**Hand-over after the visit to the desk customer**

They sell office desks and want a filing pedestal to stand under one end of the worktop and carry it: two shallow drawers over one file drawer, all locked by one key. They would take 20,000 a year.

**Where it goes**
- The bay is 420 mm wide and 630 mm deep, lock included.
- Across their desks the underside of the worktop is 695 to 725 mm above the floor. The pedestal must meet it anywhere in that range.
- The worktop takes four 5 mm pan-head screws from below, heads 10 mm across. They will drill where we tell them.
- Dry, heated offices.

**What it must do**
- Carry 800 N from the worktop.
- Hold 20 kg in each shallow drawer and 25 kg in the file drawer.
- Stay upright in use with the full file drawer pulled right out.
- Open at least 450 mm at the file drawer and 330 mm at the shallow ones, with a pull of 50 N or less when loaded.
- Take letter hanging folders (rods 324 mm long) and legal ones (rods 400 mm). Both hang 240 mm below their rods.
- Take things 135 mm tall in the shallow drawers. Users also want a place for pens and a way to divide a drawer.
- When locked, hold each drawer against a 200 N pull. A drawer pushed shut after the key is turned should lock too.
- Weigh 30 kg or less empty, since two fitters lift it into place.

**Our side**
We are a sheet-metal furniture shop. No die or folding brake here takes a blank of 1.4 m or longer.

The designer's answer:

The folders set the inside, the worktop sets the height, and the full file drawer sets the worst load. I start with the folders.

**Width from the folder rods**

Letter rods are 324 mm long and should rest on the drawer's rims, so the drawer must be narrower than that and the space around it wider. I make the body 308 wide. Ball-bearing slides 12.7 thick go in a 13.1 space each side, which puts their mounting faces 334 apart, 5 mm clear of each rod end.

I could screw the slides straight to the side panels of a case about 336 wide. But then thin sheet alone holds the slide screws, and no room is left behind the slides for a locking bar. Slides on the walls of a wider case would need a drawer about 353 wide, and the rods would fall in. So four hat-section uprights in 0.91 sheet bring the slides in from the sides of a 381 case. Each is 54 wide with 16 mm feet for the spot-weld electrode. A groove down the middle stiffens it and will guide the lock bar. M4 weld nuts take the slide screws, since 0.91 sheet holds little more than one 0.7 mm thread.

Legal folders hang the other way, on two steel bars laid across the rims 385 apart. That fits in 475 mm of inside length, and 500 mm slides suit it. The case comes out 537 deep, with the fronts 22 proud of it.

**Height**

The case must go under 695 and reach 725. From the floor I stack a 24.5 toe, a 312 file front, two 153 box fronts and a 31 fascia, with gaps of 2.5 to 3.5. That makes 686 with the glides screwed right in. A 57 mm stud can come out 50 and still fill its 6.5 mm nut, so the top reaches 736. The price is a gap of 11 to 41 mm under the case in use.

**Keeping it upright**

With the file drawer 500 mm out, its load sits 290 mm ahead of the front glides: 245 N × 0.290 m = 71 N m. I estimate that the empty pedestal gives back about 29, which leaves 42 N m. A counterweight near the back, 0.47 m behind the front glides, would need 89 N, or 9.1 kg. On an estimated 27.1 kg that breaks the 30 kg limit. The desk is there anyway, so it holds the pedestal. The screws are 447 apart front to back, so up to 42 / 0.447 / 2 = 47 N pulls on each front screw while the case's rear edge presses up on the worktop.

A full top panel could carry the screws, but in the 1.52 sheet I want at the front keyholes it weighs 2.4 kg. Three cross rails weigh about 1.1 kg together, and only the front one is 1.52. The desk closes the top. The keyholes have a 13 mm entry in the middle of a 36 × 6 slot, so the case is lifted over the screw heads and slid either way. The heads are left 5.5 mm off the worktop for this. With about 3.7 of head they hang 9.2 down, and under a 695 worktop the case has only 9 to pass, so there the screws are driven from inside with all drawers out.

The same screws lift the pedestal when someone lifts the desk, perhaps with the drawers full. With the case at its mass limit that is (30 + 65) × 9.81 = 932 N, or 233 N a screw. Rails that only push up against the 0.76 top flanges would bend them: 233 N × 12 mm / (87 × 0.76² / 6) = 334 MPa, against a yield of at least 140. So the front and rear rails have their ends turned down 24 and welded to the walls of the sides. Long edges turned down as well, 24 but only 10 under the fascia, give each rail a section modulus of about 250 mm³, and 233 N × 64 mm / 250 mm³ = 60 MPa. The sheet would still dish round a screw head, so a 2.66 plate is welded under each keyhole and reaches almost from edge to edge: 233 N × 14 mm / (34 × 2.66² / 6) = 81 MPa, in steel that yields at 235. Only 1 mm of plate is left ahead of the slot, which a punch may bulge or tear. The sum doesn't count on it, so the die may cut the slot out through that edge.

**Case and drawers**

One wrapper for sides and back would need a blank of about 1.47 m, which we can't tool. I use three panels in 0.76 mild steel, with 40 mm laps at the rear so that the welds fall inboard of the uprights. Two identical 1.52 channels form the base, and the front one is also the toe rail.

The file drawer needs three-member, full-extension slides, since three-quarter extension gives only 375 mm. That is enough for the box drawers, so they get the simpler two-member type. The ratings are 45 and 35 kg a pair. Hooks stepped out of the drawer sides hang in windows of the slides, which saves screws there and keeps their heads out of the folders' way.

Each drawer body is a U of 0.76 sheet with a ribbed floor and hemmed rims. The front is 0.91, folded along its top into a finger pull with a 7 mm lip. That pull sits above the rims, so an inner front with 20 mm side flanges carries the force down into the body. The file drawer is the worst: 200 N × 55.6 mm over two 0.76 × 20 flanges gives 110 MPa, against a yield of at least 140.

**One bar, three drawers**

Separate locks would have to be turned one by one. Instead a cam lock in the fascia turns a crank, which lifts one bar in the right front upright or lets it down. Each of its three dogs drops in front of a striker on a drawer's side.

A bar driven both ways would jam when a drawer is shut after locking. So the pin only lifts the bar, and its weight of about 0.25 kg lowers it. A ramp behind each striker lifts the dog 6.2 mm, and it falls again in front. A 7 mm crank gives a 13.3 mm stroke: 5.9 of bite when locked, and 7 mm of clearance over the ramps when unlocked. The bar is 2.66 thick. At a dog's tip, 200 N × 12 mm / (16 × 2.66² / 6) = 127 MPa.

**Making and buying**

At 20,000 a year, dies pay for every sheet piece, with some folds left to the brake. That asks for one inside bend radius on most panels and flanges that stop short of the corners. The crank is die-cast zinc, and the pen tray is moulded polystyrene hung on the top drawer's rims. The divider drops into any of eight notches, 55 apart. Slides, lock, glides, bumpers, nuts and screws are bought.

**Order of assembly**

Nuts go on the uprights, uprights on the open sides and keyhole plates on the rails, while electrodes can still reach. The left side then takes the back, base channels and rails, the right side closes the case, and everything is welded. Case and drawers are powder coated before any plastic or rubber goes on. The lock bar is laid in its groove and the slides shut it in. The fascia follows with its lock turned to locked, so that the pin passes under the bar's head. Then come the drawers with their fittings already in them, and last the glides.

**Check against the brief**

- Bay: met, 381 wide and 564.5 deep over the lock's bezel.
- Worktop at 695 to 725: met, range 686 to 736. The glides are set from inside with the file drawer taken out.
- Desk screws: met, drilled 252 mm apart across and 447 front to back. The 10 mm heads pass the 13 mm entries and the 6 mm slots trap them. They must then be turned snug from inside, or a push can slide the case 15 mm back to the entries.
- Blanks under 1.4 m: met, the longest is the file drawer's body at about 0.83 m.
- Mass: still open. The estimate is 27.1 kg without the two changes named below, so the pedestal has to be weighed with them.
- 800 N from the worktop: to be tested. Plain compression in the sides is only 400 N / (0.76 × 537) = 1 MPa, but thin panels fail by buckling.
- Drawer loads: within the slide ratings. The hooks see 53 MPa in the file drawer with the load shared evenly. To be tested, since a loaded side also bows and the hooks have 0.94 mm of side play.
- Upright with the file drawer out: met only when screwed to a desk that can hold back the 42 N m above. Whether their lightest one does isn't shown, so the customer has to give its weight. Loose, the pedestal tips with about 10 kg in the open drawer, so it must be fixed before loading.
- Travel: met, 500 and 375 mm.
- Folders: met, with 251 mm from rim to floor ribs.
- Things 135 tall: met, 151 mm, except under the pen tray, where 85 remains.
- Pens and dividing: met.
- Dry, heated offices: met, the sheet is powder coated and the slides, lock bar and file bars are zinc coated.
- 50 N pull: to be tested. It rests on the slides' hold-in detent.
- 200 N when locked: to be tested. The inner front and the dog stay below yield in the sums above, but the strikers and welds are not worked out.
- Locking a late drawer: met. But holding every drawer when locked is missed: a drawer left a few centimetres ajar holds the bar up, and the others aren't safely locked until it is pushed home. Each dog must therefore yield by itself instead of lifting the whole bar; how it fits in the groove and still holds 200 N has to be worked out.

Two weaknesses stay. Nothing stops someone opening all three full drawers at once. That asks up to about 148 N of each front screw, less than the 233 N the rails are sized for, but it could tip a light desk. An interlock that lets only one drawer open at a time must be added. It has to be worked out and tested, and the 2.9 kg left under the mass limit must cover it and the new dogs. And a full pedestal lifted with the desk could drop on someone's feet. The rails and keyhole plates stay below yield in the sums above, but their welds are not worked out and the four screws may share the load unevenly, so that lift has to be tested before release.

The model that follows has neither the interlock nor the new dogs yet. The interlock holds up its release because people could be hurt, the dogs because the brief wants every drawer held.

design.py (build123d, millimetres) builds the pieces and their assembly, and ends with product, the parts list, where each made piece names the folder of its shop programs. Its other words: bodies: what moves as one, the first standing still; joins: how the copies of a body hold; joints: a tree, each at 0 in the pose drawn; holds_by: the pair that keeps a setting, or hand, or load; stops: copies that meet at the end of a range; followers: pushed along until they touch; order: each copy with the way it comes from, and how far; show: about six seconds of the product at work; stands: false if it is held, hung or bolted down; mounted: what a wall, door or bench holds; comes_out: pulls right out; carries: the load of its use; yearly: how many are made in a year; spec: the ratings, loads, sizes and flows of such a product. Part 1 of 2:

FILE: design.py
"""Open-top steel filing pedestal: two box drawers over a file drawer, with a central lock."""
from math import cos, radians

from build123d import *


# Sheet
T = 0.76  # 22 gauge: panels, fascia, drawer bodies
TF = 0.91  # 20 gauge: fronts, middle and rear rails, uprights
TB = 1.52  # 16 gauge: base channels, front rail
R, GAP = 1, 0.5  # inside radius of bends; room between flanges
CORNER, CORNER_F, CORNER_B = (R + t + GAP for t in (T, TF, TB))  # a flange stops so far short of a corner
LAP = 14  # spot-welded flanges
M4, M4_PITCH, M4_CLEAR = 4, 0.7, 4.5
M4_NUT_W, M4_NUT_H = 7, 3.5  # DIN 928 weld nut

# Case
W, D, H = 381, 537, 684
TOP_FLANGE, JAMB = 24, 12
SILL, BACK_LAP = 12, 40  # bottom flanges; rear flanges, welded inboard of the uprights
LIFT = 2  # case above the floor with the glides screwed right in
TOP, OPENING = LIFT + H, W - 2 * TOP_FLANGE
WALL_X, BACK_Y = W / 2 - T, D - 2 * T  # inner faces

# Top rails
RAIL_Z, RAIL_L, RAIL_DROP = TOP - T, 372, 24
FRONT_RAIL_W, REAR_RAIL_W = 87, 67
KEYHOLE_D, KEYHOLE_W, KEYHOLE_L, KEYHOLE_X, KEYHOLE_Y = 13, 6, 36, 126, 45  # for 5 mm desk screws
PLATE_W, PLATE_L, PLATE_T, PLATE_SHIFT = 40, 58, 2.66, 10  # under each keyhole, its middle behind the entry
BOSS_L, BOSS_W, BOSS_Y = 28, 8, 54
RAIL_HOLE_D, REAR_HOLE_X, REAR_HOLE_Y, MID_HOLE_X = 5, 149, 35, 156
MID_Y, RIDGE_W, FLUTE_W, FLUTE_DEPTH, FLUTE_SLOPE, FLUTE_L = 280, 24, 17, 4, 2, 326
SHELF_L, SHELF_Y, SHELF_W, SHELF_DROP = 290, 2, 19, 10  # step under the fascia

# Fascia
PROUD = 22  # fascia and fronts ahead of the case
FASCIA_H, FASCIA_R, TONGUE_L, TONGUE_Y = 31, 2, 329, 26
DIMPLE_D, DIMPLE_H, DIMPLE_X, DIMPLE_Y = 9, 3, 138, 15

# Base channels and glides
BASE_TOP, BASE_H = 24.5, 21
BASE_W, GLIDE_X, GLIDE_Y, GLIDE_D = 88, 164, 26, 26
STUD_D, STUD_PITCH, STUD_L, STUD_CLEAR = 7.94, 1.411, 57, 9
NUT_W, NUT_H, SOCKET_AF = 14, 6.5, 4
NUT_Z, BASE_YS = BASE_TOP - TB - NUT_H, (BASE_W / 2, BACK_Y - BASE_W / 2)

# Drawers
BOX_H, FILE_H, FRONT_GAP, FILE_Z = 153, 312, 3.5, 27
PULL_H, LIP_H, LIP_R = 30, 7, 3
BUMPER_D, BUMPER_H, BUMPER_X = 8, 2, 184
BODY_W, BODY_L = 308, 490  # the rims take the 324 mm rods of letter hanging folders
BOX_SIDE, FILE_SIDE, HEM_R, HEM_L = 111, 255, 0.5, 8.5
NOTCH_Y, NOTCH_PITCH, NOTCHES = 45, 55, 8  # first to last takes the 400 mm rods of legal folders
NOTCH_DEPTH, NOTCH_W = 10, 1.9  # in the box drawers only
PIP_D, PIP_H, PIP_PITCH, PIP_DROP = 3, 2, 9, 16  # under the file drawer's rims
LUG_R, LUG_GAP, LUG_CORNER = 0.5, 1.5, 2  # tabs stepped out of the sides: bend radius, cut round them, corners
HOOK_L, HOOK_OUT, HOOK_H = 24, 2.9, 6.4
STRIKER_L, STRIKER_OUT, STRIKER_H, STRIKER_DROP = 50, 8, 12, 40
RAMP_L, RAMP_END, RAMP_TOP = 26, 3, 0.7
RIB_L, RIB_W, RIB_H, RIB_X = 195, 8, 3, 40  # across the floors, staggered
GUSSET, GUSSET_R = 20, 8  # side flanges of the inner fronts
NOTCH_YS = [NOTCH_Y + i * NOTCH_PITCH for i in range(NOTCHES)]
FILE_BAR_YS = NOTCH_YS[0], NOTCH_YS[-1]
PIPS = [(y + s * PIP_PITCH / 2, FILE_SIDE - PIP_DROP) for y in FILE_BAR_YS for s in (-1, 1)]
RIBS = [((-1) ** i * RIB_X, y + NOTCH_PITCH / 2) for i, y in enumerate(NOTCH_YS[:-1])]
BOX_ZS = [FILE_Z + FILE_H + FRONT_GAP + i * (BOX_H + FRONT_GAP) for i in (1, 0)]
DRAWERS = [(BOX_ZS[0], BOX_H, BOX_SIDE), (BOX_ZS[1], BOX_H, BOX_SIDE), (FILE_Z, FILE_H, FILE_SIDE)]
RIMS = [z + TF + side for z, _, side in DRAWERS]

# Slides: 500 mm tab-mount slides for steel drawers, fixings on the 32 mm grid, for a side space of 12.7 to 13.5
SLIDE_T, SLIDE_L, SLIDE_Y, SLIDE_DROP, SLIDE_WEB, STOP = 12.7, 500, 10, 78, 1.2, 3
SIDE_SPACE, CASE_HOLES, FLOAT, ACCESS_D = 13.1, (67, 451), 3, 10  # the rear hole is a slot, FLOAT longer each way
WINDOWS, WINDOW_H, CATCH_AT, CATCH_L, CATCH_W, NIB_D, NIB_H = (35, 419), 9, 227, 34, 8, 5, 2
OVERTRAVEL = 1.5  # the bumpers meet the case so far before a slide is home
BOX_TRAVEL, FILE_TRAVEL, INNER_Y = 0.75 * SLIDE_L, SLIDE_L, SLIDE_Y - OVERTRAVEL
CASE_SCREW_YS = [SLIDE_Y + y for y in CASE_HOLES]
SLIDE_ZS = [rim - SLIDE_DROP for rim in RIMS]

# Uprights; each foot takes a 16 mm electrode
UPRIGHT_W, UPRIGHT_FOOT, UPRIGHT_H, UPRIGHT_R = 54, 16, 628, 0.5
GROOVE_W, GROOVE_DEPTH, UPRIGHT_HOLE = 25, 3.4, 19
UPRIGHT_X, UPRIGHT_YS = BODY_W / 2 + SIDE_SPACE, (CASE_SCREW_YS[0] - UPRIGHT_HOLE, CASE_SCREW_YS[1] + UPRIGHT_HOLE)
UPRIGHT_Y = UPRIGHT_YS[0]

# Lock
LOCK_X, LOCK_Z = 163, TOP - FASCIA_H / 2
BEZEL_D, BEZEL_EDGE, BEZEL_CONE, BEZEL_H, COLLAR_D = 24, 1, 3, 5.5, 17
CORE_D, CORE_FACE, KEY_W, KEY_T = 14, 2, 7.5, 2
LOCK_D, LOCK_FLATS, LOCK_L, LOCK_TURN, PLUG_D = 19, 16, 28, 180, 11  # standard 19 x 16 cam lock hole
CLIP_L, CLIP_W, CLIP_T, CLIP_NECK, CLIP_GROOVE = 28, 24, 0.6, 14, 1.2
TAIL_W, TAIL_L, TAIL_THREAD = 7, 3.5, 9
CRANK_R, ARM_W, ARM_T, CRANK_T, HUB_H, PIN_D, PIN_L, DRAFT = 7, 9, 3.2, 2, 4.3, 4, 10, 2
PAST_CENTRE = 10  # unlocked, the bar's weight holds the crank against the lock's stop
CRANK_Y = LOCK_L - PROUD + TAIL_L + CRANK_T  # the crank's rear face
THROW = 2 * CRANK_R * cos(radians(PAST_CENTRE))

# Lock bar
BAR_T, BAR_W, BAR_R, BAR_X, BAR_Z = 2.66, 24, 2.2, UPRIGHT_X + GROOVE_DEPTH / 2, 190
DOG_H, DOG_REACH, DOG_PLAY, DOG_BITE, RELIEF = 16, 12, 2.5, 5.5, 4
HEAD_Y, HEAD_H, HEAD_REACH, HEAD_RISE, PLAY = 17, 4, 18, 0.6, 0.4
HEAD_Z, STROKE = LOCK_Z + (THROW + PIN_D) / 2, THROW - GAP  # locked, the bar hangs on the upright, clear of the pin
STRIKER_Y = UPRIGHT_Y - BAR_W / 2 + BAR_T + DOG_PLAY + STRIKER_L / 2

# Drawer fittings
EAR_X, EAR_R, INSIDE_W = BODY_W / 2 + 2.5, 1.2, BODY_W - 2 * T - 1.5
DIVIDER_T, FOOT_X, FOOT_W, FOOT_H = 1.21, 100, 12, 3
FILE_BAR_H, FILE_BAR_T, SADDLE_W, SADDLE_UP, SADDLE_DOWN, SADDLE_LEG = 20, 2.28, 14, 7, 8, 3.5
TRAY_L, TRAY_W, TRAY_H, TRAY_R, TRAY_WALL, TRAY_RIM, TRAY_DRAFT = 316, 100, 24, 8, 2, 6.5, 3
TRAY_Y, TRAY_RIB_XS, KEY_XS = 75, (50, 98), (74, 122)

SIDES = (-1, 1)
ABOVE = (Align.CENTER, Align.CENTER, Align.MIN)
BELOW = (Align.CENTER, Align.CENTER, Align.MAX)


def both(x, *rest):
    """A place and its mirror image across the middle."""
    return [(-x, *rest), (x, *rest)]


def folded(plane, points, t, length, r=R):
    """Sheet bent along a centre line, reaching equally to both sides of the plane."""
    with BuildPart() as sheet:
        with BuildSketch(plane):
            with BuildLine():
                FilletPolyline(points, radius=r + t / 2)
            trace(line_width=t)
        extrude(amount=length / 2, both=True)
    return sheet.part


def dimple(d, t):
    """Sinks a flat-bottomed dimple into sheet whose top lies at the current locations."""
    Cone(d / 2, d / 2 + DIMPLE_H, DIMPLE_H, align=BELOW)
    with Locations((0, 0, -t)):
        Cone(d / 2, d / 2 + DIMPLE_H, DIMPLE_H, align=BELOW)
    Cone(d / 2, d / 2 + DIMPLE_H, DIMPLE_H, align=BELOW, mode=Mode.SUBTRACT)


def emboss(plane, places, length, width, h, t):
    """Raises flat-topped ribs or pips from sheet whose underside lies in the plane."""
    for level, mode in ((t, Mode.ADD), (0, Mode.SUBTRACT)):
        with BuildSketch(plane.offset(level)) as base:
            with Locations(places):
                if length > width:
                    SlotOverall(length + 2 * h, width + 2 * h)
                else:
                    Circle(width / 2 + h)
        extrude(base.sketch, h, taper=45, mode=mode)


def keyholes(y, xs=(-KEYHOLE_X, KEYHOLE_X)):
    with BuildSketch() as holes:
        with Locations([(x, y) for x in xs]):
            Circle(KEYHOLE_D / 2)
            SlotOverall(KEYHOLE_L, KEYHOLE_W, rotation=90)
    return holes.sketch


def lock_section(play=0):
    with BuildSketch() as section:
        Circle((LOCK_D + play) / 2)
        Rectangle(2 * LOCK_D, LOCK_FLATS + play, mode=Mode.INTERSECT)
    return section.sketch


def mitre(s, of_side):
    """What is cut off the top flange of a side, or of the back, at a rear corner."""
    x, y, reach = s * W / 2, D - GAP if of_side else D + GAP, 2 * TOP_FLANGE
    with BuildPart() as wedge:
        with BuildSketch(Plane.XY.offset(H)):
            Polygon((x, y), (x - s * reach, y - reach), (x - s * reach, y) if of_side else (x, y - reach), align=None)
        extrude(amount=R + T, dir=(0, 0, -1))
    return wedge.part


def side_panel(s):
    # Sides and back are three lapped panels, since a whole wrapper fits no die or brake
    x, top, back = s * (W - T) / 2, H - T / 2, D - T / 2
    elevation = [(s * (W / 2 - SILL), T / 2), (x, T / 2), (x, top), (s * OPENING / 2, top)]
    plan = [(s * (W / 2 - JAMB), T / 2), (x, T / 2), (x, back), (s * (W / 2 - BACK_LAP), back)]
    with BuildPart() as panel:
        add(folded(Plane.XZ.offset(-D / 2), elevation, T, D - 2 * CORNER))
        add(mitre(s, True), mode=Mode.SUBTRACT)
        add(folded(Plane.XY.offset(H / 2), plan, T, H - 2 * CORNER))
    return panel.part


def make_left_side():
    return side_panel(-1)


def make_right_side():
    return side_panel(1)


def make_back():
    y, top = BACK_Y + T / 2, H - T / 2
    with BuildPart() as back:
        add(folded(Plane.YZ, [(y, CORNER), (y, top), (D - TOP_FLANGE, top)], T, W - 2 * (T + CORNER)))
        add([mitre(s, False) for s in SIDES], mode=Mode.SUBTRACT)
    return back.part


def rail_ends(y0, y1, t):
    """A rail's web from y0 to y1, its ends turned down for the welds to the sides' walls."""
    x, z = WALL_X - t / 2, -t / 2
    return folded(Plane.XZ.offset(-(y0 + y1) / 2), [(-x, -RAIL_DROP), (-x, z), (x, z), (x, -RAIL_DROP)], t, y1 - y0)


def make_front_rail():
    top, shelf, rear, front = -TB / 2, -TB / 2 - DIMPLE_H, FRONT_RAIL_W - TB / 2, SHELF_Y + TB / 2
    step = SHELF_Y + SHELF_W + DIMPLE_H
    section = [(rear, -RAIL_DROP), (rear, top), (step, top), (step - DIMPLE_H, shelf), (front, shelf), (front, -DIMPLE_H - SHELF_DROP)]
    with BuildPart() as rail:
        add(folded(Plane.YZ, section, TB, RAIL_L))
        with Locations(both(W / 2, step + R)):  # the shelf stops short of the lock
            Box(W - SHELF_L, step + R, 2 * RAIL_DROP, align=(Align.CENTER, Align.MAX, Align.CENTER), mode=Mode.SUBTRACT)
        add(rail_ends(step + R, FRONT_RAIL_W - CORNER_B, TB))
        extrude(keyholes(KEYHOLE_Y), -TB, mode=Mode.SUBTRACT)
        emboss(Plane((0, BOSS_Y, 0), (0, 1, 0), (0, 0, -1)), [(0, 0)], BOSS_L, BOSS_W, DIMPLE_H, TB)
        with Locations(both(DIMPLE_X, DIMPLE_Y, -DIMPLE_H)):  # for the fascia's screws
            Hole(M4_CLEAR / 2)
    return rail.part


def make_middle_rail():
    top, floor, near, far = -TF / 2, -TF / 2 - FLUTE_DEPTH, RIDGE_W / 2, RIDGE_W / 2 + FLUTE_W
    half = [(near, top), (near + FLUTE_SLOPE, floor), (far - FLUTE_SLOPE, floor), (far, top), (far + RIDGE_W, top)]
    with BuildPart() as rail:
        add(folded(Plane.YZ, [(-y, z) for y, z in half[::-1]] + half, TF, RAIL_L))
        with GridLocations(RAIL_L, near + far, 2, 2):  # the flutes stop short of the top flanges
            Box(RAIL_L - FLUTE_L, FLUTE_W + 3 * R, 2 * FLUTE_DEPTH, align=BELOW, mode=Mode.SUBTRACT)
        with Locations(both(MID_HOLE_X, 0)):
            Hole(RAIL_HOLE_D / 2)
    return rail.part


def make_rear_rail():
    z, y, rear = -TF / 2, (REAR_RAIL_W - TF) / 2, REAR_RAIL_W / 2 + D - BACK_Y
    with BuildPart() as rail:
        add(folded(Plane.YZ, [(-y, -RAIL_DROP), (-y, z), (y, z), (y, -RAIL_DROP)], TF, RAIL_L))
        add(rail_ends(CORNER_F - REAR_RAIL_W / 2, REAR_RAIL_W / 2 - CORNER_F, TF))
        extrude(keyholes(rear - KEYHOLE_Y), -TF, mode=Mode.SUBTRACT)
        with Locations(both(REAR_HOLE_X, rear - REAR_HOLE_Y)):
            Hole(RAIL_HOLE_D / 2)
    return rail.part


def make_keyhole_plate():
    # Welded under a keyhole, it takes the pull of the desk's screw to the rail's turned-down edges
    with BuildPart() as plate:
        with Locations((0, PLATE_SHIFT)):
            Box(PLATE_W, PLATE_L, PLATE_T, align=BELOW)
        extrude(keyholes(0, [0]), -PLATE_T, mode=Mode.SUBTRACT)
    return plate.part


def make_fascia():
    x, face, top, bottom = (W - T) / 2, T / 2 - PROUD, -T / 2, T / 2 - FASCIA_H
    corner = FASCIA_R + T + GAP
    with BuildPart() as fascia:
        add(folded(Plane.YZ, [(-GAP, bottom), (face, bottom), (face, top), (-GAP, top)], T, W - 2 * corner))
        add(folded(Plane.XY.offset(-FASCIA_H / 2), [(-x, 0), (-x, face), (x, face), (x, 0)], T, FASCIA_H - 2 * CORNER, FASCIA_R))
        with Locations(both(x, 0)):  # the ends close the corners
            Box(T, PROUD - corner, FASCIA_H, align=(Align.CENTER, Align.MAX, Align.MAX))
        with Locations((0, -GAP)):  # tongue between the top flanges
            Box(TONGUE_L, TONGUE_Y + GAP, T, align=(Align.CENTER, Align.MIN, Align.MAX))
        with Locations(both(DIMPLE_X, DIMPLE_Y)):
            dimple(DIMPLE_D, T)
            Hole(M4_CLEAR / 2, DIMPLE_H + T)
        with BuildSketch(Plane.XZ.offset(PROUD)):
            with Locations((LOCK_X, LOCK_Z - TOP)):
                add(lock_section(PLAY))
        extrude(amount=-T, mode=Mode.SUBTRACT)
    return fascia.part


def make_base_channel():
    # At the front it is the toe rail; a second one lies against the back
    x, y, z = WALL_X - TB / 2, (BASE_W - TB) / 2, -TB / 2
    with BuildPart() as channel:
        add(folded(Plane.YZ, [(-y, -BASE_H), (-y, z), (y, z), (y, -BASE_H)], TB, W - 2 * JAMB - GAP))
        add(folded(Plane.XZ, [(-x, -BASE_H), (-x, z), (x, z), (x, -BASE_H)], TB, BASE_W - 2 * CORNER_B))
        with Locations(both(GLIDE_X, GLIDE_Y - BASE_W / 2)):
            Hole(STUD_CLEAR / 2)
    return channel.part


def make_upright():
    # A hat section; its groove stiffens it and guides the lock bar
    face, floor, foot = TF / 2, GROOVE_DEPTH + TF / 2, WALL_X - UPRIGHT_X - TF / 2
    wall, web = (GROOVE_W + TF) / 2, (UPRIGHT_W - TF) / 2
    half = [(floor, wall), (face, wall), (face, web), (foot, web), (foot, UPRIGHT_W / 2 + UPRIGHT_FOOT)]
    with BuildPart() as upright:
        add(folded(Plane.XY.offset(UPRIGHT_H / 2), [(x, -y) for x, y in half[::-1]] + half, TF, UPRIGHT_H, UPRIGHT_R))
        with Locations(Plane.YZ):
            with Locations([p for z in SLIDE_ZS for p in both(UPRIGHT_HOLE, z - BASE_TOP)]):  # both rows, for either hand
                Hole(M4_CLEAR / 2, TF)
    return upright.part


def drawer_front(h):
    x, face, recess, rear = (W - TF) / 2, TF / 2 - PROUD, -BUMPER_H - TF / 2, -BUMPER_H
    pan, top = h - PULL_H, h - TF / 2
    ledge = pan - TF / 2
    section = [(rear, TF / 2), (face, TF / 2), (face, ledge), (recess, ledge), (recess, top), (face, top), (face, h - LIP_H)]
    with BuildPart() as front:
        add(folded(Plane.YZ, section, TF, W))
        fillet(front.edges().filter_by(Axis.Y).filter_by_position(Axis.Z, h - LIP_H - GAP, h - LIP_H + GAP), LIP_R)
        with Locations(both(W / 2, -PROUD)):  # corner reliefs
            Box(2 * CORNER_F, 2 * CORNER_F, pan, align=ABOVE, mode=Mode.SUBTRACT)
        add(folded(Plane.XY.offset(pan / 2), [(-x, rear), (-x, face), (x, face), (x, rear)], TF, pan - 2 * CORNER_F))
        with Locations(both(x, rear, pan / 2)):  # the ends close the corners
            Box(TF, PROUD + rear - CORNER_F, pan - 2 * (TF + GAP), align=(Align.CENTER, Align.MAX, Align.CENTER))
        with Locations((0, rear)):  # tongue under the drawer's floor
            Box(BODY_W - 2 * CORNER, LAP, TF, align=(Align.CENTER, Align.MIN, Align.MIN))
    return front.part


def make_box_front():
    return drawer_front(BOX_H)


def make_file_front():
    return drawer_front(FILE_H)


def lug(length, out, h):
    # A tab stepped out of a drawer's side and turned down
    r = LUG_R + T / 2
    with BuildPart() as tab:
        with BuildSketch(Plane.XZ):
            with BuildLine():
                root = JernArc((0, r), (0, -1), r, 90)
                knee = JernArc((out - r, 0), (1, 0), r, -90)
                Line((0, 3 * LUG_GAP), root @ 0)
                Line(root @ 1, knee @ 0)
                Line(knee @ 1, (out, -h))
            trace(line_width=T)
        extrude(amount=length / 2, both=True)
        fillet(tab.edges().filter_by(Axis.X).group_by(Axis.Z)[0], LUG_CORNER)
    return tab.part


def striker():
    # Its shelf meets the dog edge on; its tail is a ramp that lifts the lock bar as an open drawer is pushed home
    heel, notch = STRIKER_L / 2 - LUG_CORNER, -LUG_CORNER
    crest, tip = STRIKER_L / 2 + LUG_GAP, STRIKER_L / 2 + RAMP_L
    with BuildPart() as tab:
        add(lug(STRIKER_L, STRIKER_OUT, STRIKER_H))
        with BuildSketch(Plane.YZ.offset(STRIKER_OUT)) as ramp:
            Polygon((heel, -STRIKER_H), (tip, -STRIKER_H), (tip, RAMP_END - STRIKER_H), (crest + RAMP_END, RAMP_TOP), (crest, RAMP_TOP),
                    (crest, notch), (heel, notch), align=None)
            fillet(ramp.vertices().filter_by(lambda v: v.X > heel + GAP), R)
        extrude(amount=T / 2, both=True)
    return tab.part


def drawer_body(side):
    # A ribbed floor, and sides with hemmed rims and the hooks that hang it in the slides
    x, hem, rim = (BODY_W - T) / 2, HEM_R + T / 2, side - HEM_R - T
    slide_z, hook = side - SLIDE_DROP, lug(HOOK_L, HOOK_OUT, HOOK_H)
    lugs = [(hook, s, INNER_Y + y, slide_z + (T - WINDOW_H) / 2) for s in SIDES for y in WINDOWS]
    lugs += [(striker(), 1, STRIKER_Y, side - STRIKER_DROP)]
    with BuildPart() as body:
        with BuildSketch(Plane.XZ.offset(BUMPER_H)):
            with BuildLine():
                FilletPolyline((-x, rim), (-x, T / 2), (x, T / 2), (x, rim), radius=R + T / 2)
                for s in SIDES:
                    curl = JernArc((s * x, rim), (0, 1), hem, -s * 180)
                    Line(curl @ 1, (s * (x + 2 * hem), side - HEM_L))
            trace(line_width=T)
        extrude(amount=-BODY_L)
        emboss(Plane.XY, RIBS, RIB_L, RIB_W, RIB_H, T)
        with Locations(Location((0, INNER_Y + CATCH_AT, slide_z), (0, 90, 0))):  # for the slides' catches
            Hole(NIB_D / 2 + 0.3, W)
        for tab, s, y, z in lugs:
            box = tab.bounding_box()
            with BuildSketch(Plane.YZ.offset(s * x)):  # the opening that the tab comes from
                with Locations((y + box.center().Y, z + 2 * LUG_GAP)):
                    RectangleRounded(box.size.Y + 2 * LUG_GAP, box.max.X - box.min.Z + 2 * LUG_GAP, LUG_R, align=(Align.CENTER, Align.MAX))
            extrude(amount=T, both=True, mode=Mode.SUBTRACT)
            with Locations(Location((s * x, y, z), (0, 0, 90 - 90 * s))):
                add(tab)
    return body.part

def make_box_body():
    with BuildPart() as body:
        add(drawer_body(BOX_SIDE))
        with Locations([(0, y, BOX_SIDE) for y in NOTCH_YS]):  # notches and slots for the divider
            Box(W, NOTCH_W, NOTCH_DEPTH, align=BELOW, mode=Mode.SUBTRACT)
        with BuildSketch():
            with Locations([p for y in NOTCH_YS for p in both(FOOT_X, y)]):
                SlotCenterToCenter(FOOT_W + GAP, NOTCH_W)
        extrude(amount=T, mode=Mode.SUBTRACT)
    return body.part


def make_file_body():
    # Folders slide on its unbroken rims; pairs of pips below them keep the file bars in place
    with BuildPart() as body:
        add(drawer_body(FILE_SIDE))
        for s in SIDES:
            emboss(Plane((s * BODY_W / 2, 0, 0), (0, 1, 0), (-s, 0, 0)), [(y, -s * z) for y, z in PIPS], PIP_D, PIP_D, PIP_H, T)
    return body.part


def end_wall(h, flange, top):
    # A wall across a drawer's body, flanged toward the rear; its section ends in the points of top
    x, y = BODY_W / 2 - 1.5 * T, T / 2
    with BuildPart() as wall:
        add(folded(Plane.YZ, [(LAP, y), (y, y), *top], T, BODY_W - 2 * (T + CORNER)))
        add(folded(Plane.XY.offset(h / 2), [(-x, flange), (-x, y), (x, y), (x, flange)], T, h - 2 * CORNER))
    return wall.part


def drawer_inner_front(h):
    # Its side flanges rise above the rims and bring the pull from the front's recess into the body
    with BuildPart() as wall:
        add(end_wall(h, GUSSET, [(T / 2, h)]))
        fillet(wall.edges().filter_by(Axis.X).group_by(Axis.Y)[-1].group_by(Axis.Z)[-1], GUSSET_R)
    return wall.part


def drawer_back(h):
    return end_wall(h, LAP, [(y, h - T / 2) for y in (T / 2, LAP / 2)])


def make_box_inner_front():
    return drawer_inner_front(BOX_H - LIP_H)


def make_file_inner_front():
    return drawer_inner_front(FILE_H - LIP_H)


def make_box_back():
    return drawer_back(BOX_SIDE - T)


def make_file_back():
    return drawer_back(FILE_SIDE - T)

def make_divider():
    # Its ears drop into the notches of a box drawer's rims, its feet into the floor
    h = BOX_SIDE - T - GAP
    with BuildPart() as plate:
        with BuildSketch(Plane.XZ) as outline:
            Rectangle(2 * EAR_X, NOTCH_DEPTH, align=(Align.CENTER, Align.MAX))
            Rectangle(INSIDE_W, h, align=(Align.CENTER, Align.MAX))
            with Locations(both(FOOT_X, -h)):
                Rectangle(FOOT_W, 2 * FOOT_H)
            fillet(outline.vertices().filter_by(lambda v: abs(v.Y + NOTCH_DEPTH) > GAP), EAR_R)
        extrude(amount=DIVIDER_T / 2, both=True)
    return plate.part


def make_file_bar():
    # Its ends hook over the hemmed rims and tie the sides together
    inner, outer = BODY_W / 2 - T - PLAY, BODY_W / 2 + 2 * HEM_R + T + PLAY
    end = outer + SADDLE_LEG
    half = [(inner, -FILE_BAR_H), (inner, 0), (outer, 0), (outer, -SADDLE_DOWN), (end, -SADDLE_DOWN),
            (end, SADDLE_UP), (end - SADDLE_W, SADDLE_UP), (end - SADDLE_W, 0)]
    with BuildPart() as bar:
        with BuildSketch(Plane.XZ) as outline:
            Polygon(*half, *[(-x, z) for x, z in half[::-1]], align=None)
            fillet(outline.vertices(), EAR_R)
        extrude(amount=FILE_BAR_T / 2, both=True)
    return bar.part


def make_pencil_tray():
    # It hangs by its rim on the top drawer's sides
    well_l, well_w, depth = TRAY_L - 2 * TRAY_RIM, TRAY_W - 2 * TRAY_RIM, TRAY_H - TRAY_WALL
    with BuildPart() as tray:
        with BuildSketch():
            RectangleRounded(TRAY_L, TRAY_W, TRAY_R)
        extrude(amount=TRAY_WALL, taper=TRAY_DRAFT)
        with BuildSketch():
            RectangleRounded(well_l, well_w, TRAY_R)
        extrude(amount=-depth, taper=TRAY_DRAFT)
        fillet(tray.edges().group_by(Axis.Z)[0], 2 * TRAY_WALL)
        fillet(tray.faces().filter_by(Plane.XY).sort_by(Axis.Z)[1].inner_wires()[0].edges(), 0.4 * TRAY_WALL)
        with BuildSketch(Plane.XY.offset(TRAY_WALL)):
            RectangleRounded(well_l - 2 * TRAY_WALL, well_w - 2 * TRAY_WALL, TRAY_R - TRAY_WALL)
        extrude(amount=-depth, taper=TRAY_DRAFT, mode=Mode.SUBTRACT)
        fillet(tray.faces().filter_by(Plane.XY).sort_by(Axis.Z)[1].edges(), TRAY_WALL)
        fillet(tray.faces().sort_by(Axis.Z)[-1].inner_wires()[0].edges(), 1.4 * TRAY_WALL)
        with BuildSketch(Plane.XY.offset(TRAY_WALL / 2 - depth)):  # partitions
            with Locations([(x, 0) for x in TRAY_RIB_XS]):
                Rectangle(0.6 * TRAY_WALL, well_w - 2 * TRAY_WALL - GAP)
        extrude(amount=TRAY_H / 2, taper=0.5)
    return tray.part


def make_lock_bar():
    # It lies in the right front upright's groove, where the three slides shut it in. The crank pin lifts it by its head and
    # its weight lowers it, so that it gives way to the ramp of a drawer that is shut after locking
    dog, head = (BAR_T - BAR_W) / 2, HEAD_Y - UPRIGHT_Y + BAR_T / 2
    top, seat = HEAD_Z + HEAD_H - BAR_Z, BASE_TOP + UPRIGHT_H + STROKE - BAR_Z
    neck, shoulder, crown = head + BAR_R + BAR_T, -UPRIGHT_W / 2 - RELIEF, top - HEAD_RISE
    with BuildPart() as bar:
        Box(BAR_T, BAR_W, crown, align=ABOVE)
        with BuildSketch(Plane.YZ):  # the shoulder that comes down on the upright; its top is stepped down under the front rail
            Polygon((neck, top), (neck, top - HEAD_H), (shoulder, seat), (0, seat), (0, crown), (neck + 2 * HEAD_RISE, crown), align=None)
        extrude(amount=BAR_T / 2, both=True)
        for rim in RIMS:  # dogs
            z = rim - STRIKER_DROP - DOG_BITE + STROKE + DOG_H / 2 - BAR_Z
            with BuildSketch(Plane.YZ):  # room for the bend, between round-ended reliefs
                with Locations((-BAR_W / 2, z)):
                    Rectangle(2 * (BAR_R + BAR_T), DOG_H + RELIEF)
                    with GridLocations(0, DOG_H + RELIEF, 1, 2):
                        SlotOverall(2 * (BAR_R + 2 * BAR_T), RELIEF)
            extrude(amount=BAR_T, both=True, mode=Mode.SUBTRACT)
            add(folded(Plane.XY.offset(z), [(0, 0), (0, dog), (-DOG_REACH, dog)], BAR_T, DOG_H, BAR_R))
        add(folded(Plane.XY.offset(top - HEAD_H / 2), [(0, neck), (0, head), (-HEAD_REACH, head)], BAR_T, HEAD_H, BAR_R))
    return bar.part


def make_crank():
    # Die-cast; its square socket is screwed on the lock's tail
    with BuildPart() as crank:
        with BuildSketch():
            SlotCenterPoint((CRANK_R / 2, 0), (CRANK_R, 0), ARM_W)
        extrude(amount=-ARM_T, taper=DRAFT)
        with BuildSketch():
            Circle(CORE_D / 2)
        extrude(amount=-HUB_H, taper=DRAFT)
        with BuildSketch():
            with Locations((CRANK_R, 0)):
                Circle(PIN_D / 2)
        extrude(amount=PIN_L, taper=DRAFT / 2)
        fillet(crank.edges().filter_by(GeomType.CIRCLE).filter_by(lambda e: abs(e.radius - PIN_D / 2) < 0.01), GAP)
        with BuildSketch(Plane.XY.offset(-CRANK_T)):
            RectangleRounded(TAIL_W + 0.2, TAIL_W + 0.2, GAP, rotation=-PAST_CENTRE)
        extrude(amount=-HUB_H, taper=-DRAFT, mode=Mode.SUBTRACT)
        fillet(crank.faces().filter_by(Plane.XY).sort_by_distance((0, 0, -CRANK_T))[0].edges(), 0.35)
        with BuildSketch():
            Circle(M4_CLEAR / 2)
        extrude(amount=-CRANK_T, taper=-2 * DRAFT, mode=Mode.SUBTRACT)
    return crank.part


# Bought parts

def make_lock_housing():
    with BuildPart() as housing:
        Cylinder(BEZEL_D / 2, BEZEL_EDGE, align=ABOVE)
        with Locations((0, 0, BEZEL_EDGE)):
            Cone(BEZEL_D / 2, COLLAR_D / 2, BEZEL_CONE, align=ABOVE)
        Cylinder(COLLAR_D / 2, BEZEL_H, align=ABOVE)
        fillet(housing.edges().sort_by(Axis.Z)[-1], R)
        extrude(lock_section(), -LOCK_L)
        with Locations([(0, s * (CLIP_NECK / 2 + 2), -T) for s in SIDES]):  # grooves for the clip
            Box(LOCK_D, 4, CLIP_GROOVE, align=BELOW, mode=Mode.SUBTRACT)
        with Locations((0, 0, BEZEL_H)):
            CounterBoreHole(PLUG_D / 2 + 0.05, CORE_D / 2 + 0.05, CORE_FACE + 0.05)
    return housing.part


def make_lock_core():
    with BuildPart() as core:
        with Locations((0, 0, -LOCK_L - TAIL_L)):  # square tail
            Box(TAIL_W, TAIL_W, TAIL_L, align=ABOVE)
        chamfer(core.edges(), GAP)
        with Locations((0, 0, -LOCK_L - 0.1)):  # stop washer
            Cylinder(CORE_D / 2, 0.8, align=BELOW)
        with Locations((0, 0, BEZEL_H)):
            Cylinder(CORE_D / 2, CORE_FACE, align=BELOW)
            Cylinder(PLUG_D / 2, BEZEL_H + LOCK_L + 0.1, align=BELOW)
            Cylinder(CORE_D / 4, 0.8, align=BELOW, mode=Mode.SUBTRACT)  # lead-in
            Box(KEY_T + 0.2, KEY_W + GAP, 20, align=BELOW, mode=Mode.SUBTRACT)  # keyway
        with Locations((0, 0, -LOCK_L - TAIL_L)):
            Cylinder(M4 / 2, TAIL_THREAD, align=ABOVE, mode=Mode.SUBTRACT)
    return core.part


def make_lock_clip():
    # A bowed horseshoe in the housing's grooves; it springs against the back of the fascia and takes up its coat
    with BuildPart() as clip:
        with BuildSketch(Plane.XZ):
            with BuildLine():
                ThreePointArc((-CLIP_L / 2, -CLIP_T / 2), (0, CLIP_T / 2 - CLIP_GROOVE), (CLIP_L / 2, -CLIP_T / 2))
            trace(line_width=CLIP_T)
        extrude(amount=CLIP_W / 2, both=True)
        with Locations((-LOCK_D / 2 - 0.1, 0)):
            Box(CLIP_L, CLIP_NECK, CLIP_L, align=(Align.MIN, Align.CENTER, Align.CENTER), mode=Mode.SUBTRACT)
    return clip.part


def make_key():
    # Both keys lie in the pencil tray
    with BuildPart() as key:
        with BuildSketch():
            RectangleRounded(20, 22, 6)
            Rectangle(30, KEY_W, align=(Align.MIN, Align.CENTER))
            with Locations((-5, 0)):
                Circle(2, mode=Mode.SUBTRACT)
        extrude(amount=KEY_T)
    return key.part


def slide_member(blocks, hollows, tabs, hole):
    # x runs from the upright to the drawer. Blocks and hollows are (from x, to x, height); stop tabs (from x, to x, y, z)
    with BuildPart() as member:
        with BuildSketch(Plane.XZ):
            for spans, mode in ((blocks, Mode.ADD), (hollows, Mode.SUBTRACT)):
                for x0, x1, h in spans:
                    with Locations(((x0 + x1) / 2, 0)):
                        Rectangle(x1 - x0, h, mode=mode)
        extrude(amount=-SLIDE_L)
        for x0, x1, y, z in tabs:
            with Locations([(x0, y, s * z) for s in SIDES]):
                Box(x1 - x0, STOP, STOP, align=(Align.MIN, Align.MAX, Align.CENTER))
        with Locations([Location((0, y, 0), (0, 90, 0)) for y in CASE_HOLES]):
            Hole(hole / 2)
    return member.part


def slide_outer(depth, h, mouth, stop):
    hollows = [(SLIDE_WEB, depth - SLIDE_WEB, h - 2 * SLIDE_WEB), (SLIDE_WEB, depth, mouth)]
    with BuildPart() as outer:
        add(slide_member([(0, depth, h)], hollows, [stop], M4_CLEAR))
        with BuildSketch(Plane.YZ):  # the slot takes up the spacing of the welded uprights
            with Locations((CASE_HOLES[1], 0)):
                SlotCenterToCenter(2 * FLOAT, M4_CLEAR)
        extrude(amount=SLIDE_WEB, mode=Mode.SUBTRACT)
        with Locations((0, SLIDE_L)):  # rear stop with the hold-in detent
            Box(depth, STOP, h, align=(Align.MIN, Align.MIN, Align.CENTER))
    return outer.part


def make_box_slide_outer():
    return slide_outer(11, 35.8, 26, (SLIDE_WEB, 9, SLIDE_L - OVERTRAVEL - STOP - BOX_TRAVEL, 7))


def make_file_slide_outer():
    return slide_outer(9, 45, 36, (SLIDE_WEB, 4, SLIDE_L - STOP - FILE_TRAVEL / 2, 12))


def make_file_slide_middle():
    tabs = [(5.8, 9, SLIDE_L - OVERTRAVEL - STOP - FILE_TRAVEL / 2, 7), (2, 4.6, SLIDE_L, 12)]
    return slide_member([(4.6, 7.7, 42.4), (4.6, 11, 35.8)], [(5.8, 9.8, 33.4), (5.8, 11, 26)], tabs, ACCESS_D)


def make_slide_inner():
    web = SLIDE_T - SLIDE_WEB
    tabs = [(7, web, SLIDE_L, 7), (4.6, SLIDE_T, 0, 7)]  # the front ones push a middle member home
    with BuildPart() as inner:
        add(slide_member([(7, 9.7, 33.2), (7, SLIDE_T, 25.8)], [(7, web, 23.4)], tabs, ACCESS_D))
        with BuildSketch(Plane.YZ.offset(web)):  # windows for the drawer's hooks, and the cut round a spring tongue
            with Locations([(y, 0) for y in WINDOWS]):
                Rectangle(HOOK_L + GAP, WINDOW_H)
            with Locations((CATCH_AT - NIB_D + CATCH_L, 0)):
                Rectangle(CATCH_L + LUG_GAP, CATCH_W + 2 * LUG_GAP, align=(Align.MAX, Align.CENTER))
                Rectangle(CATCH_L, CATCH_W, align=(Align.MAX, Align.CENTER), mode=Mode.SUBTRACT)
        extrude(amount=SLIDE_WEB, mode=Mode.SUBTRACT)
        with Locations(Location((SLIDE_T, CATCH_AT, 0), (0, 90, 0))):  # the tongue's nib keeps the hooks from lifting out
            Cylinder(NIB_D / 2, NIB_H, align=ABOVE)
    return inner.part


def make_glide():
    with BuildPart() as glide:
        Cylinder(GLIDE_D / 2, NUT_Z, align=ABOVE)
        fillet(glide.edges().sort_by(Axis.Z)[0], LIFT)
        Cylinder(STUD_D / 2, NUT_Z + STUD_L, align=ABOVE)
        with BuildSketch(Plane.XY.offset(NUT_Z + STUD_L)):  # set from inside with a hex key, the file drawer taken out
            RegularPolygon(SOCKET_AF / 2, 6, major_radius=False)
        extrude(amount=-SOCKET_AF, mode=Mode.SUBTRACT)
    return glide.part


def make_weld_nut(d, w, h):
    with BuildPart() as nut:
        Box(w, w, h, align=ABOVE)
        Hole(d / 2)
    return nut.part


def make_bumper():
    with BuildPart() as bumper:
        Cone(0.42 * BUMPER_D, BUMPER_D / 2, BUMPER_H, align=BELOW)
    return bumper.part


def make_screw(length, head_d=7.6, head_h=2.2):
    with BuildPart() as screw:
        Cylinder(head_d / 2, head_h, align=ABOVE)
        fillet(screw.edges().sort_by(Axis.Z)[-1], 0.7 * head_h)
        Cylinder(M4 / 2, length, align=BELOW)
    return screw.part


def upright_places():
    return [Location((s * UPRIGHT_X, y, BASE_TOP), (0, 0, 90 - 90 * s)) for y in UPRIGHT_YS for s in SIDES]


def slide_places(zs, y=SLIDE_Y):
    return [Location((s * UPRIGHT_X, y, z), (0, 90 + 90 * s, 0)) for z in zs for s in SIDES]


def screw_places(x):
    return [Location((s * x, y, z), (0, -90 * s, 0)) for z in SLIDE_ZS for s in SIDES for y in CASE_SCREW_YS]


GLIDES = [p for y in BASE_YS for p in both(GLIDE_X, y - BASE_W / 2 + GLIDE_Y)]
KEYHOLE_PLATES = both(KEYHOLE_X, KEYHOLE_Y, RAIL_Z - TB) + both(KEYHOLE_X, D - KEYHOLE_Y, RAIL_Z - TF)
BUMPERS = [p for z, h, _ in DRAWERS for p in both(BUMPER_X, -BUMPER_H, z + h - PULL_H / 2)]

if __name__ == "__main__":
    channel, upright, glide = make_base_channel(), make_upright(), make_glide()
    nut, m4_nut = make_weld_nut(STUD_D, NUT_W, NUT_H), make_weld_nut(M4, M4_NUT_W, M4_NUT_H)
    box_front, box_body, box_inner_front, box_back = make_box_front(), make_box_body(), make_box_inner_front(), make_box_back()
    box_outer, file_outer, middle, inner = make_box_slide_outer(), make_file_slide_outer(), make_file_slide_middle(), make_slide_inner()
    file_bar, bumper, key = make_file_bar(), make_bumper(), make_key()
    keyhole_plate = make_keyhole_plate()
    screw = make_screw(6)
    lock = Location((LOCK_X, -PROUD, LOCK_Z), (90, 0, 0))
    crank = Location((LOCK_X, CRANK_Y, LOCK_Z), (-90, 0, PAST_CENTRE - 90))
    back_y, floor = BODY_L - BUMPER_H - LAP, TF + T
    assembly = Compound(children=[
        Location((0, 0, LIFT)) * make_left_side(),  # Left side-1
        Location((0, 0, LIFT)) * make_right_side(),  # Right side-1
        Location((0, 0, LIFT)) * make_back(),  # Back-1
        Location((0, 0, RAIL_Z)) * make_front_rail(),  # Front rail-1
        Location((0, MID_Y, RAIL_Z)) * make_middle_rail(),  # Middle rail-1
        Location((0, BACK_Y - REAR_RAIL_W / 2, RAIL_Z)) * make_rear_rail(),  # Rear rail-1
        Location((0, 0, TOP)) * make_fascia(),  # Fascia-1
        *[Location((0, y, BASE_TOP)) * channel for y in BASE_YS],  # Base channel
        *[place * upright for place in upright_places()],  # Upright
        *[Location((*p, NUT_Z)) * nut for p in GLIDES],  # Weld nut
        *[place * m4_nut for place in screw_places(UPRIGHT_X + TF + M4_NUT_H)],  # Slide nut
        *[Location(p) * m4_nut for p in both(DIMPLE_X, DIMPLE_Y, RAIL_Z - DIMPLE_H - TB - M4_NUT_H)],  # Fascia nut
        *[Location(p) * keyhole_plate for p in KEYHOLE_PLATES],  # Keyhole plate
        *[Location((*p, 0)) * glide for p in GLIDES],  # Glide
        *[Location((0, 0, z)) * box_front for z in BOX_ZS],  # Box front
        *[Location((0, 0, z + TF)) * box_body for z in BOX_ZS],  # Box body
        *[Location((0, -BUMPER_H, z + floor)) * box_inner_front for z in BOX_ZS],  # Box inner front
        *[Location((0, back_y, z + floor)) * box_back for z in BOX_ZS],  # Box back
        Location((0, 0, FILE_Z)) * make_file_front(),  # File front-1
        Location((0, 0, FILE_Z + TF)) * make_file_body(),  # File body-1
        Location((0, -BUMPER_H, FILE_Z + floor)) * make_file_inner_front(),  # File inner front-1
        Location((0, back_y, FILE_Z + floor)) * make_file_back(),  # File back-1
        *[Location(p, (90, 0, 0)) * bumper for p in BUMPERS],  # Bumper
        *[place * box_outer for place in slide_places(SLIDE_ZS[:2])],  # Box slide outer
        *[place * inner for place in slide_places(SLIDE_ZS[:2], INNER_Y)],  # Box slide inner
        *[place * file_outer for place in slide_places(SLIDE_ZS[2:])],  # File slide outer
        *[place * middle for place in slide_places(SLIDE_ZS[2:])],  # File slide middle
        *[place * inner for place in slide_places(SLIDE_ZS[2:], INNER_Y)],  # File slide inner
        *[place * screw for place in screw_places(UPRIGHT_X - SLIDE_WEB)],  # Slide screw
        *[Location(p) * screw for p in both(DIMPLE_X, DIMPLE_Y, TOP - DIMPLE_H)],  # Fascia screw
        lock * make_lock_housing(),  # Lock housing-1
        lock * make_lock_core(),  # Lock core-1
        lock * Location((0, 0, -T)) * make_lock_clip(),  # Lock clip-1
        crank * make_crank(),  # Crank-1
        crank * make_screw(10, 8, 3.1),  # Crank screw-1
        Location((BAR_X, UPRIGHT_Y, BAR_Z)) * make_lock_bar(),  # Lock bar-1
        Location((0, TRAY_Y, RIMS[0])) * make_pencil_tray(),  # Pencil tray-1
        Location((0, NOTCH_YS[NOTCHES // 2], RIMS[0])) * make_divider(),  # Divider-1
        *[Location((0, y, RIMS[2])) * file_bar for y in FILE_BAR_YS],  # File bar
        *[Location((x, TRAY_Y, RIMS[0] + 2 * TRAY_WALL - TRAY_H), (0, 0, 90)) * key for x in KEY_XS],  # Key
    ])


def copies(name, *numbers):
    return [f"{name}-{n}" for n in numbers]


def made(name, material, finish):
    return {name: {"folder": name.lower().replace(" ", "_"), "material": material, "finish": finish}}


def thread(male, d, pitch, start, end):
    return {"male": male, "d": d, "pitch": pitch, "from": start, "to": end}


def put(names, way, travel):
    return {"put": names, "from": way, "travel": travel}


def slide(name, on, z, travel, *members, home=0, after=()):
    return {"name": name, "type": "slide", "on": on, "moves": name, "at": [UPRIGHT_X, SLIDE_Y, z], "axis": FRONT,
            "range": [home, travel], "holds_by": members, "after": dict.fromkeys(after, travel)}


LEFT, RIGHT, FRONT, REAR, UP, DOWN = [-1, 0, 0], [1, 0, 0], [0, -1, 0], [0, 1, 0], [0, 0, 1], [0, 0, -1]

DOG_AT = [BODY_W / 2 + STRIKER_OUT - T, UPRIGHT_Y - BAR_W / 2 + BAR_T, RIMS[1] - STRIKER_DROP + STROKE]
GREY = "#827a7e paint"
TAB_MOUNT = "hold-in detent, release lever, tab-mount drawer member with two windows and a spring catch"
BOX_SLIDE = {"bought": f"two-member ball-bearing drawer slide, 500 mm, 3/4 extension, 35 kg a pair, {TAB_MOUNT}",
             "material": "steel", "finish": "zinc steel"}
FILE_SLIDE = BOX_SLIDE | {"bought": f"three-member ball-bearing drawer slide, 500 mm, full extension, 45 kg a pair, {TAB_MOUNT}"}
CAM_LOCK = {"bought": "wafer cam lock 19 x 28 mm, 180 degree turn, key out in both positions, square tail", "material": "zinc"}
M4_NUT = {"bought": "square weld nut DIN 928 M4", "material": "mild steel S235", "finish": GREY,
          "threads": [thread(False, M4, M4_PITCH, [0, 0, 0], [0, 0, M4_NUT_H])]}

pieces = {
    **made("Lock bar", "mild steel S235", "zinc steel"),
    **made("File bar", "mild steel S235", "zinc steel"),
    **made("Keyhole plate", "mild steel S235", GREY),
    **made("Crank", "zinc", "zinc"),
    **made("Pencil tray", "HIPS", "black plastic"),
    "Box slide outer": BOX_SLIDE,
    "Box slide inner": BOX_SLIDE,
    "File slide outer": FILE_SLIDE,
    "File slide middle": FILE_SLIDE,
    "File slide inner": FILE_SLIDE,
    "Lock housing": CAM_LOCK | {"finish": "chrome"},
    "Lock core": CAM_LOCK | {"finish": "black paint",
                             "threads": [thread(False, M4, M4_PITCH, [0, 0, -LOCK_L - TAIL_L], [0, 0, TAIL_THREAD - LOCK_L - TAIL_L])]},
    "Lock clip": {"bought": "bowed spring retaining clip for a 19 mm cam lock", "material": "spring steel", "finish": "blackened steel"},
    "Key": {"bought": "key, supplied with the cam lock", "material": "brass", "finish": "nickel"},
    "Glide": {"bought": "barrel levelling glide 5/16-18 x 57, steel stud with a 4 mm socket, nylon foot", "material": "steel",
              "finish": "black plastic", "grams": 30, "threads": [thread(True, STUD_D, STUD_PITCH, [0, 0, NUT_Z], [0, 0, NUT_Z + STUD_L])]},
    "Weld nut": {"bought": "square weld nut 5/16-18", "material": "mild steel S235", "finish": GREY,
                 "threads": [thread(False, STUD_D, STUD_PITCH, [0, 0, 0], [0, 0, NUT_H])]},
    "Slide nut": M4_NUT,
    "Fascia nut": M4_NUT,
    "Bumper": {"bought": "FOOT 8x2"},  # self-adhesive
    # All machine screws are bought with a thread-locking patch
    "Slide screw": {"bought": "ISO7380 M4x6"},  # a slide passes heads up to 2.5 high
    "Crank screw": {"bought": "ISO7045 M4x10"},
    "Fascia screw": {"bought": "ISO7380 M4x6", "finish": "blackened steel"},
}
for name in ("Left side", "Right side", "Back", "Front rail", "Middle rail", "Rear rail", "Fascia", "Base channel", "Upright", "Divider",
             *(f"{kind} {part}" for kind in ("Box", "File") for part in ("front", "body", "inner front", "back"))):
    pieces |= made(name, "steel DC01", GREY)

bodies = {"case": ["Back-1"], "core": ["Lock core-1", "Crank-1", "Crank screw-1"], "lock bar": ["Lock bar-1"],
          "left carriage": ["File slide middle-1"], "right carriage": ["File slide middle-2"]}

bodies |= {f"glide {n}": [f"Glide-{n}"] for n in (1, 2, 3, 4)}

# Laps are spot welded, those over the uprights with a cranked electrode, and the nuts projection welded; the uprights are
# TIG tacked to the base channels
PANELS, RAILS = ["Left side-1", "Right side-1"], ["Rear rail-1", "Middle rail-1", "Front rail-1"]
SLIDE_NUTS = [copies("Slide nut", first, first + 4, first + 8) for first in (1, 3, 2, 4)]  # by upright
joins = [[name, side, "weld"] for name in ["Back-1", *RAILS, *copies("Base channel", 1, 2)] for side in PANELS]
joins += [[name, "Back-1", "weld"] for name in ("Rear rail-1", "Base channel-2")]
for n in range(4):
    joins += [[f"Upright-{n + 1}", PANELS[n % 2], "weld"]]
    joins += [[f"{name}-{n + 1}", f"Base channel-{n // 2 + 1}", "weld"] for name in ("Upright", "Weld nut")]
    joins += [[nut, f"Upright-{n + 1}", "weld"] for nut in SLIDE_NUTS[n]]
joins += [[f"Fascia nut-{n}", "Front rail-1", "weld"] for n in (1, 2)]
joins += [[f"Keyhole plate-{n}", "Front rail-1" if n < 3 else "Rear rail-1", "weld"] for n in (1, 2, 3, 4)]
joins += [["Lock clip-1", "Lock housing-1", "clamp"], ["Pencil tray-1", "Box body-1", "rests"], ["Divider-1", "Box body-1", "rests"]]
joins += [[f"File bar-{n}", "File body-1", "rests"] for n in (1, 2)] + [[f"Key-{n}", "Pencil tray-1", "rests"] for n in (1, 2)]

# The uprights are welded to the open sides, in a jig that takes jamb and sill as datums and pins the screw holes
order = []
for k, s in enumerate(SIDES):
    steps = [{"put": [PANELS[k]]}]
    for n in (k + 1, k + 3):
        order += [{"group": f"upright {n}", "steps": [{"put": [f"Upright-{n}"]}, put(SLIDE_NUTS[n - 1], [s, 0, 0], 30)]}]
        steps += [put([f"@upright {n}"], [-s, 0, 0], 60)]
    order += [{"group": f"side {k + 1}", "steps": steps}]

# Case and drawers are coated as soon as each is welded, the nuts' threads plugged; slides, lock, bumpers and glides follow
order += [{"put": ["@side 1"]}, put(["Back-1"], RIGHT, 60)]
for n in (1, 2):
    order += [{"group": f"base {n}", "steps": [{"put": [f"Base channel-{n}"]}, put(copies("Weld nut", 2 * n - 1, 2 * n), DOWN, 30)]},
              put([f"@base {n}"], RIGHT, W)]
order += [{"group": "front rail", "steps": [{"put": ["Front rail-1"]}, put(copies("Fascia nut", 1, 2), DOWN, 20),
                                            put(copies("Keyhole plate", 1, 2), DOWN, 30)]},
          {"group": "rear rail", "steps": [{"put": ["Rear rail-1"]}, put(copies("Keyhole plate", 3, 4), DOWN, 30)]},
          *[put([rail], RIGHT, W) for rail in ("@rear rail", RAILS[1], "@front rail")], put(["@side 2"], RIGHT, 60),
          {"put": ["Lock bar-1"], "path": [[0, 0, -STROKE], [-60, 0, 0], [0, -100, 0]]}]
LEVELS = [(2, "file drawer", "File", 1, copies("File bar", 1, 2), []), (1, "middle drawer", "Box", 2, [], []),
          (0, "top drawer", "Box", 1, ["Pencil tray-1", "Divider-1"], copies("Key", 1, 2))]
for i, _, kind, n, *_ in LEVELS:
    members = ("outer", "middle") if kind == "File" else ("outer",)
    for k, s in enumerate(SIDES):
        order += [{"put": [f"{kind} slide {m}-{2 * n - 1 + k}" for m in members], "path": [[-20 * s, 0, 0], [0, -D, 0]]},
                  put(copies("Slide screw", 4 * i + 2 * k + 1, 4 * i + 2 * k + 2), [-s, 0, 0], 25)]
order += [{"group": "lock", "steps": [{"put": ["Fascia-1"]}, put(["Lock housing-1", "Lock core-1"], FRONT, 40), put(["Lock clip-1"], LEFT, 30),
                                      put(["Crank-1"], REAR, 30), put(["Crank screw-1"], REAR, 30)]},
          put(["@lock"], FRONT, 40), put(copies("Fascia screw", 1, 2), UP, 20)]

# Each inner member is laid over its hooks and pushed up until the catch clicks; then the drawer is run into its slides
for i, name, kind, n, fittings, keys in LEVELS:
    body, back, inner_front, front = (f"{kind} {part}-{n}" for part in ("body", "back", "inner front", "front"))
    bumpers, inners = copies("Bumper", 2 * i + 1, 2 * i + 2), copies(f"{kind} slide inner", 2 * n - 1, 2 * n)
    bodies[name] = [body, back, inner_front, front, *bumpers, *inners, *fittings, *keys]
    joins += [[back, body, "weld"], [inner_front, body, "weld"], [front, inner_front, "weld"], [front, body, "weld"]]
    joins += [[pad, front, "glue"] for pad in bumpers] + [[member, body, "snap"] for member in inners]
    steps = [{"put": [body]}, put([back], REAR, 30), put([inner_front], FRONT, 30), put([front], FRONT, 30), put(bumpers, REAR, 20)]
    steps += [{"put": [member], "path": [[0, 0, -HOOK_H], [30 * s, 0, 0]]} for member, s in zip(inners, SIDES)]
    steps += [put(names, UP, BOX_H) for names in (fittings, keys) if names]
    order += [{"group": name, "steps": steps}, put([f"@{name}"], FRONT, D)]
order += [put(copies("Glide", 1, 2, 3, 4), DOWN, 80)]

# The file drawer makes half its travel with the slides' middle members and half on them. The three joints move together
# as the balls roll, and the release levers free each drawer at the end of its range
# All is drawn unlocked; with the lock turned, the dogs stop each drawer after DOG_PLAY, and an open one latches as it shuts
HALF, CARRIAGES = FILE_TRAVEL / 2, ["right carriage", "left carriage"]
SLIDES = [slide("top drawer", "case", SLIDE_ZS[0], BOX_TRAVEL, "Box slide outer-1", "Box slide inner-1"),
          slide("middle drawer", "case", SLIDE_ZS[1], BOX_TRAVEL, "Box slide outer-3", "Box slide inner-3"),
          slide("right carriage", "case", SLIDE_ZS[2], HALF, "File slide outer-2", "File slide middle-2"),
          slide("left carriage", "case", SLIDE_ZS[2], HALF, "File slide outer-1", "File slide middle-1", after=CARRIAGES[:1]),
          slide("file drawer", "right carriage", SLIDE_ZS[2], HALF, "File slide middle-2", "File slide inner-2", home=-OVERTRAVEL, after=CARRIAGES)]
BAR_RANGE = [HEAD_Z + HEAD_H - HEAD_RISE - RAIL_Z + TB, STROKE]
stops = [{"joint": joint["name"], "at": joint["range"][1], "between": joint["holds_by"]} for joint in SLIDES]
stops += [{"joint": joint["name"], "at": joint["range"][0], "between": joint["holds_by"]} for joint in SLIDES[2:]]
stops += [{"joint": joint["name"], "at": 0, "between": [pad, PANELS[0]]} for joint, pad in zip(SLIDES, copies("Bumper", 1, 3))]
stops += [{"joint": "lock bar", "at": at, "between": ["Lock bar-1", name]} for at, name in zip(BAR_RANGE, ("Front rail-1", "Upright-2"))]
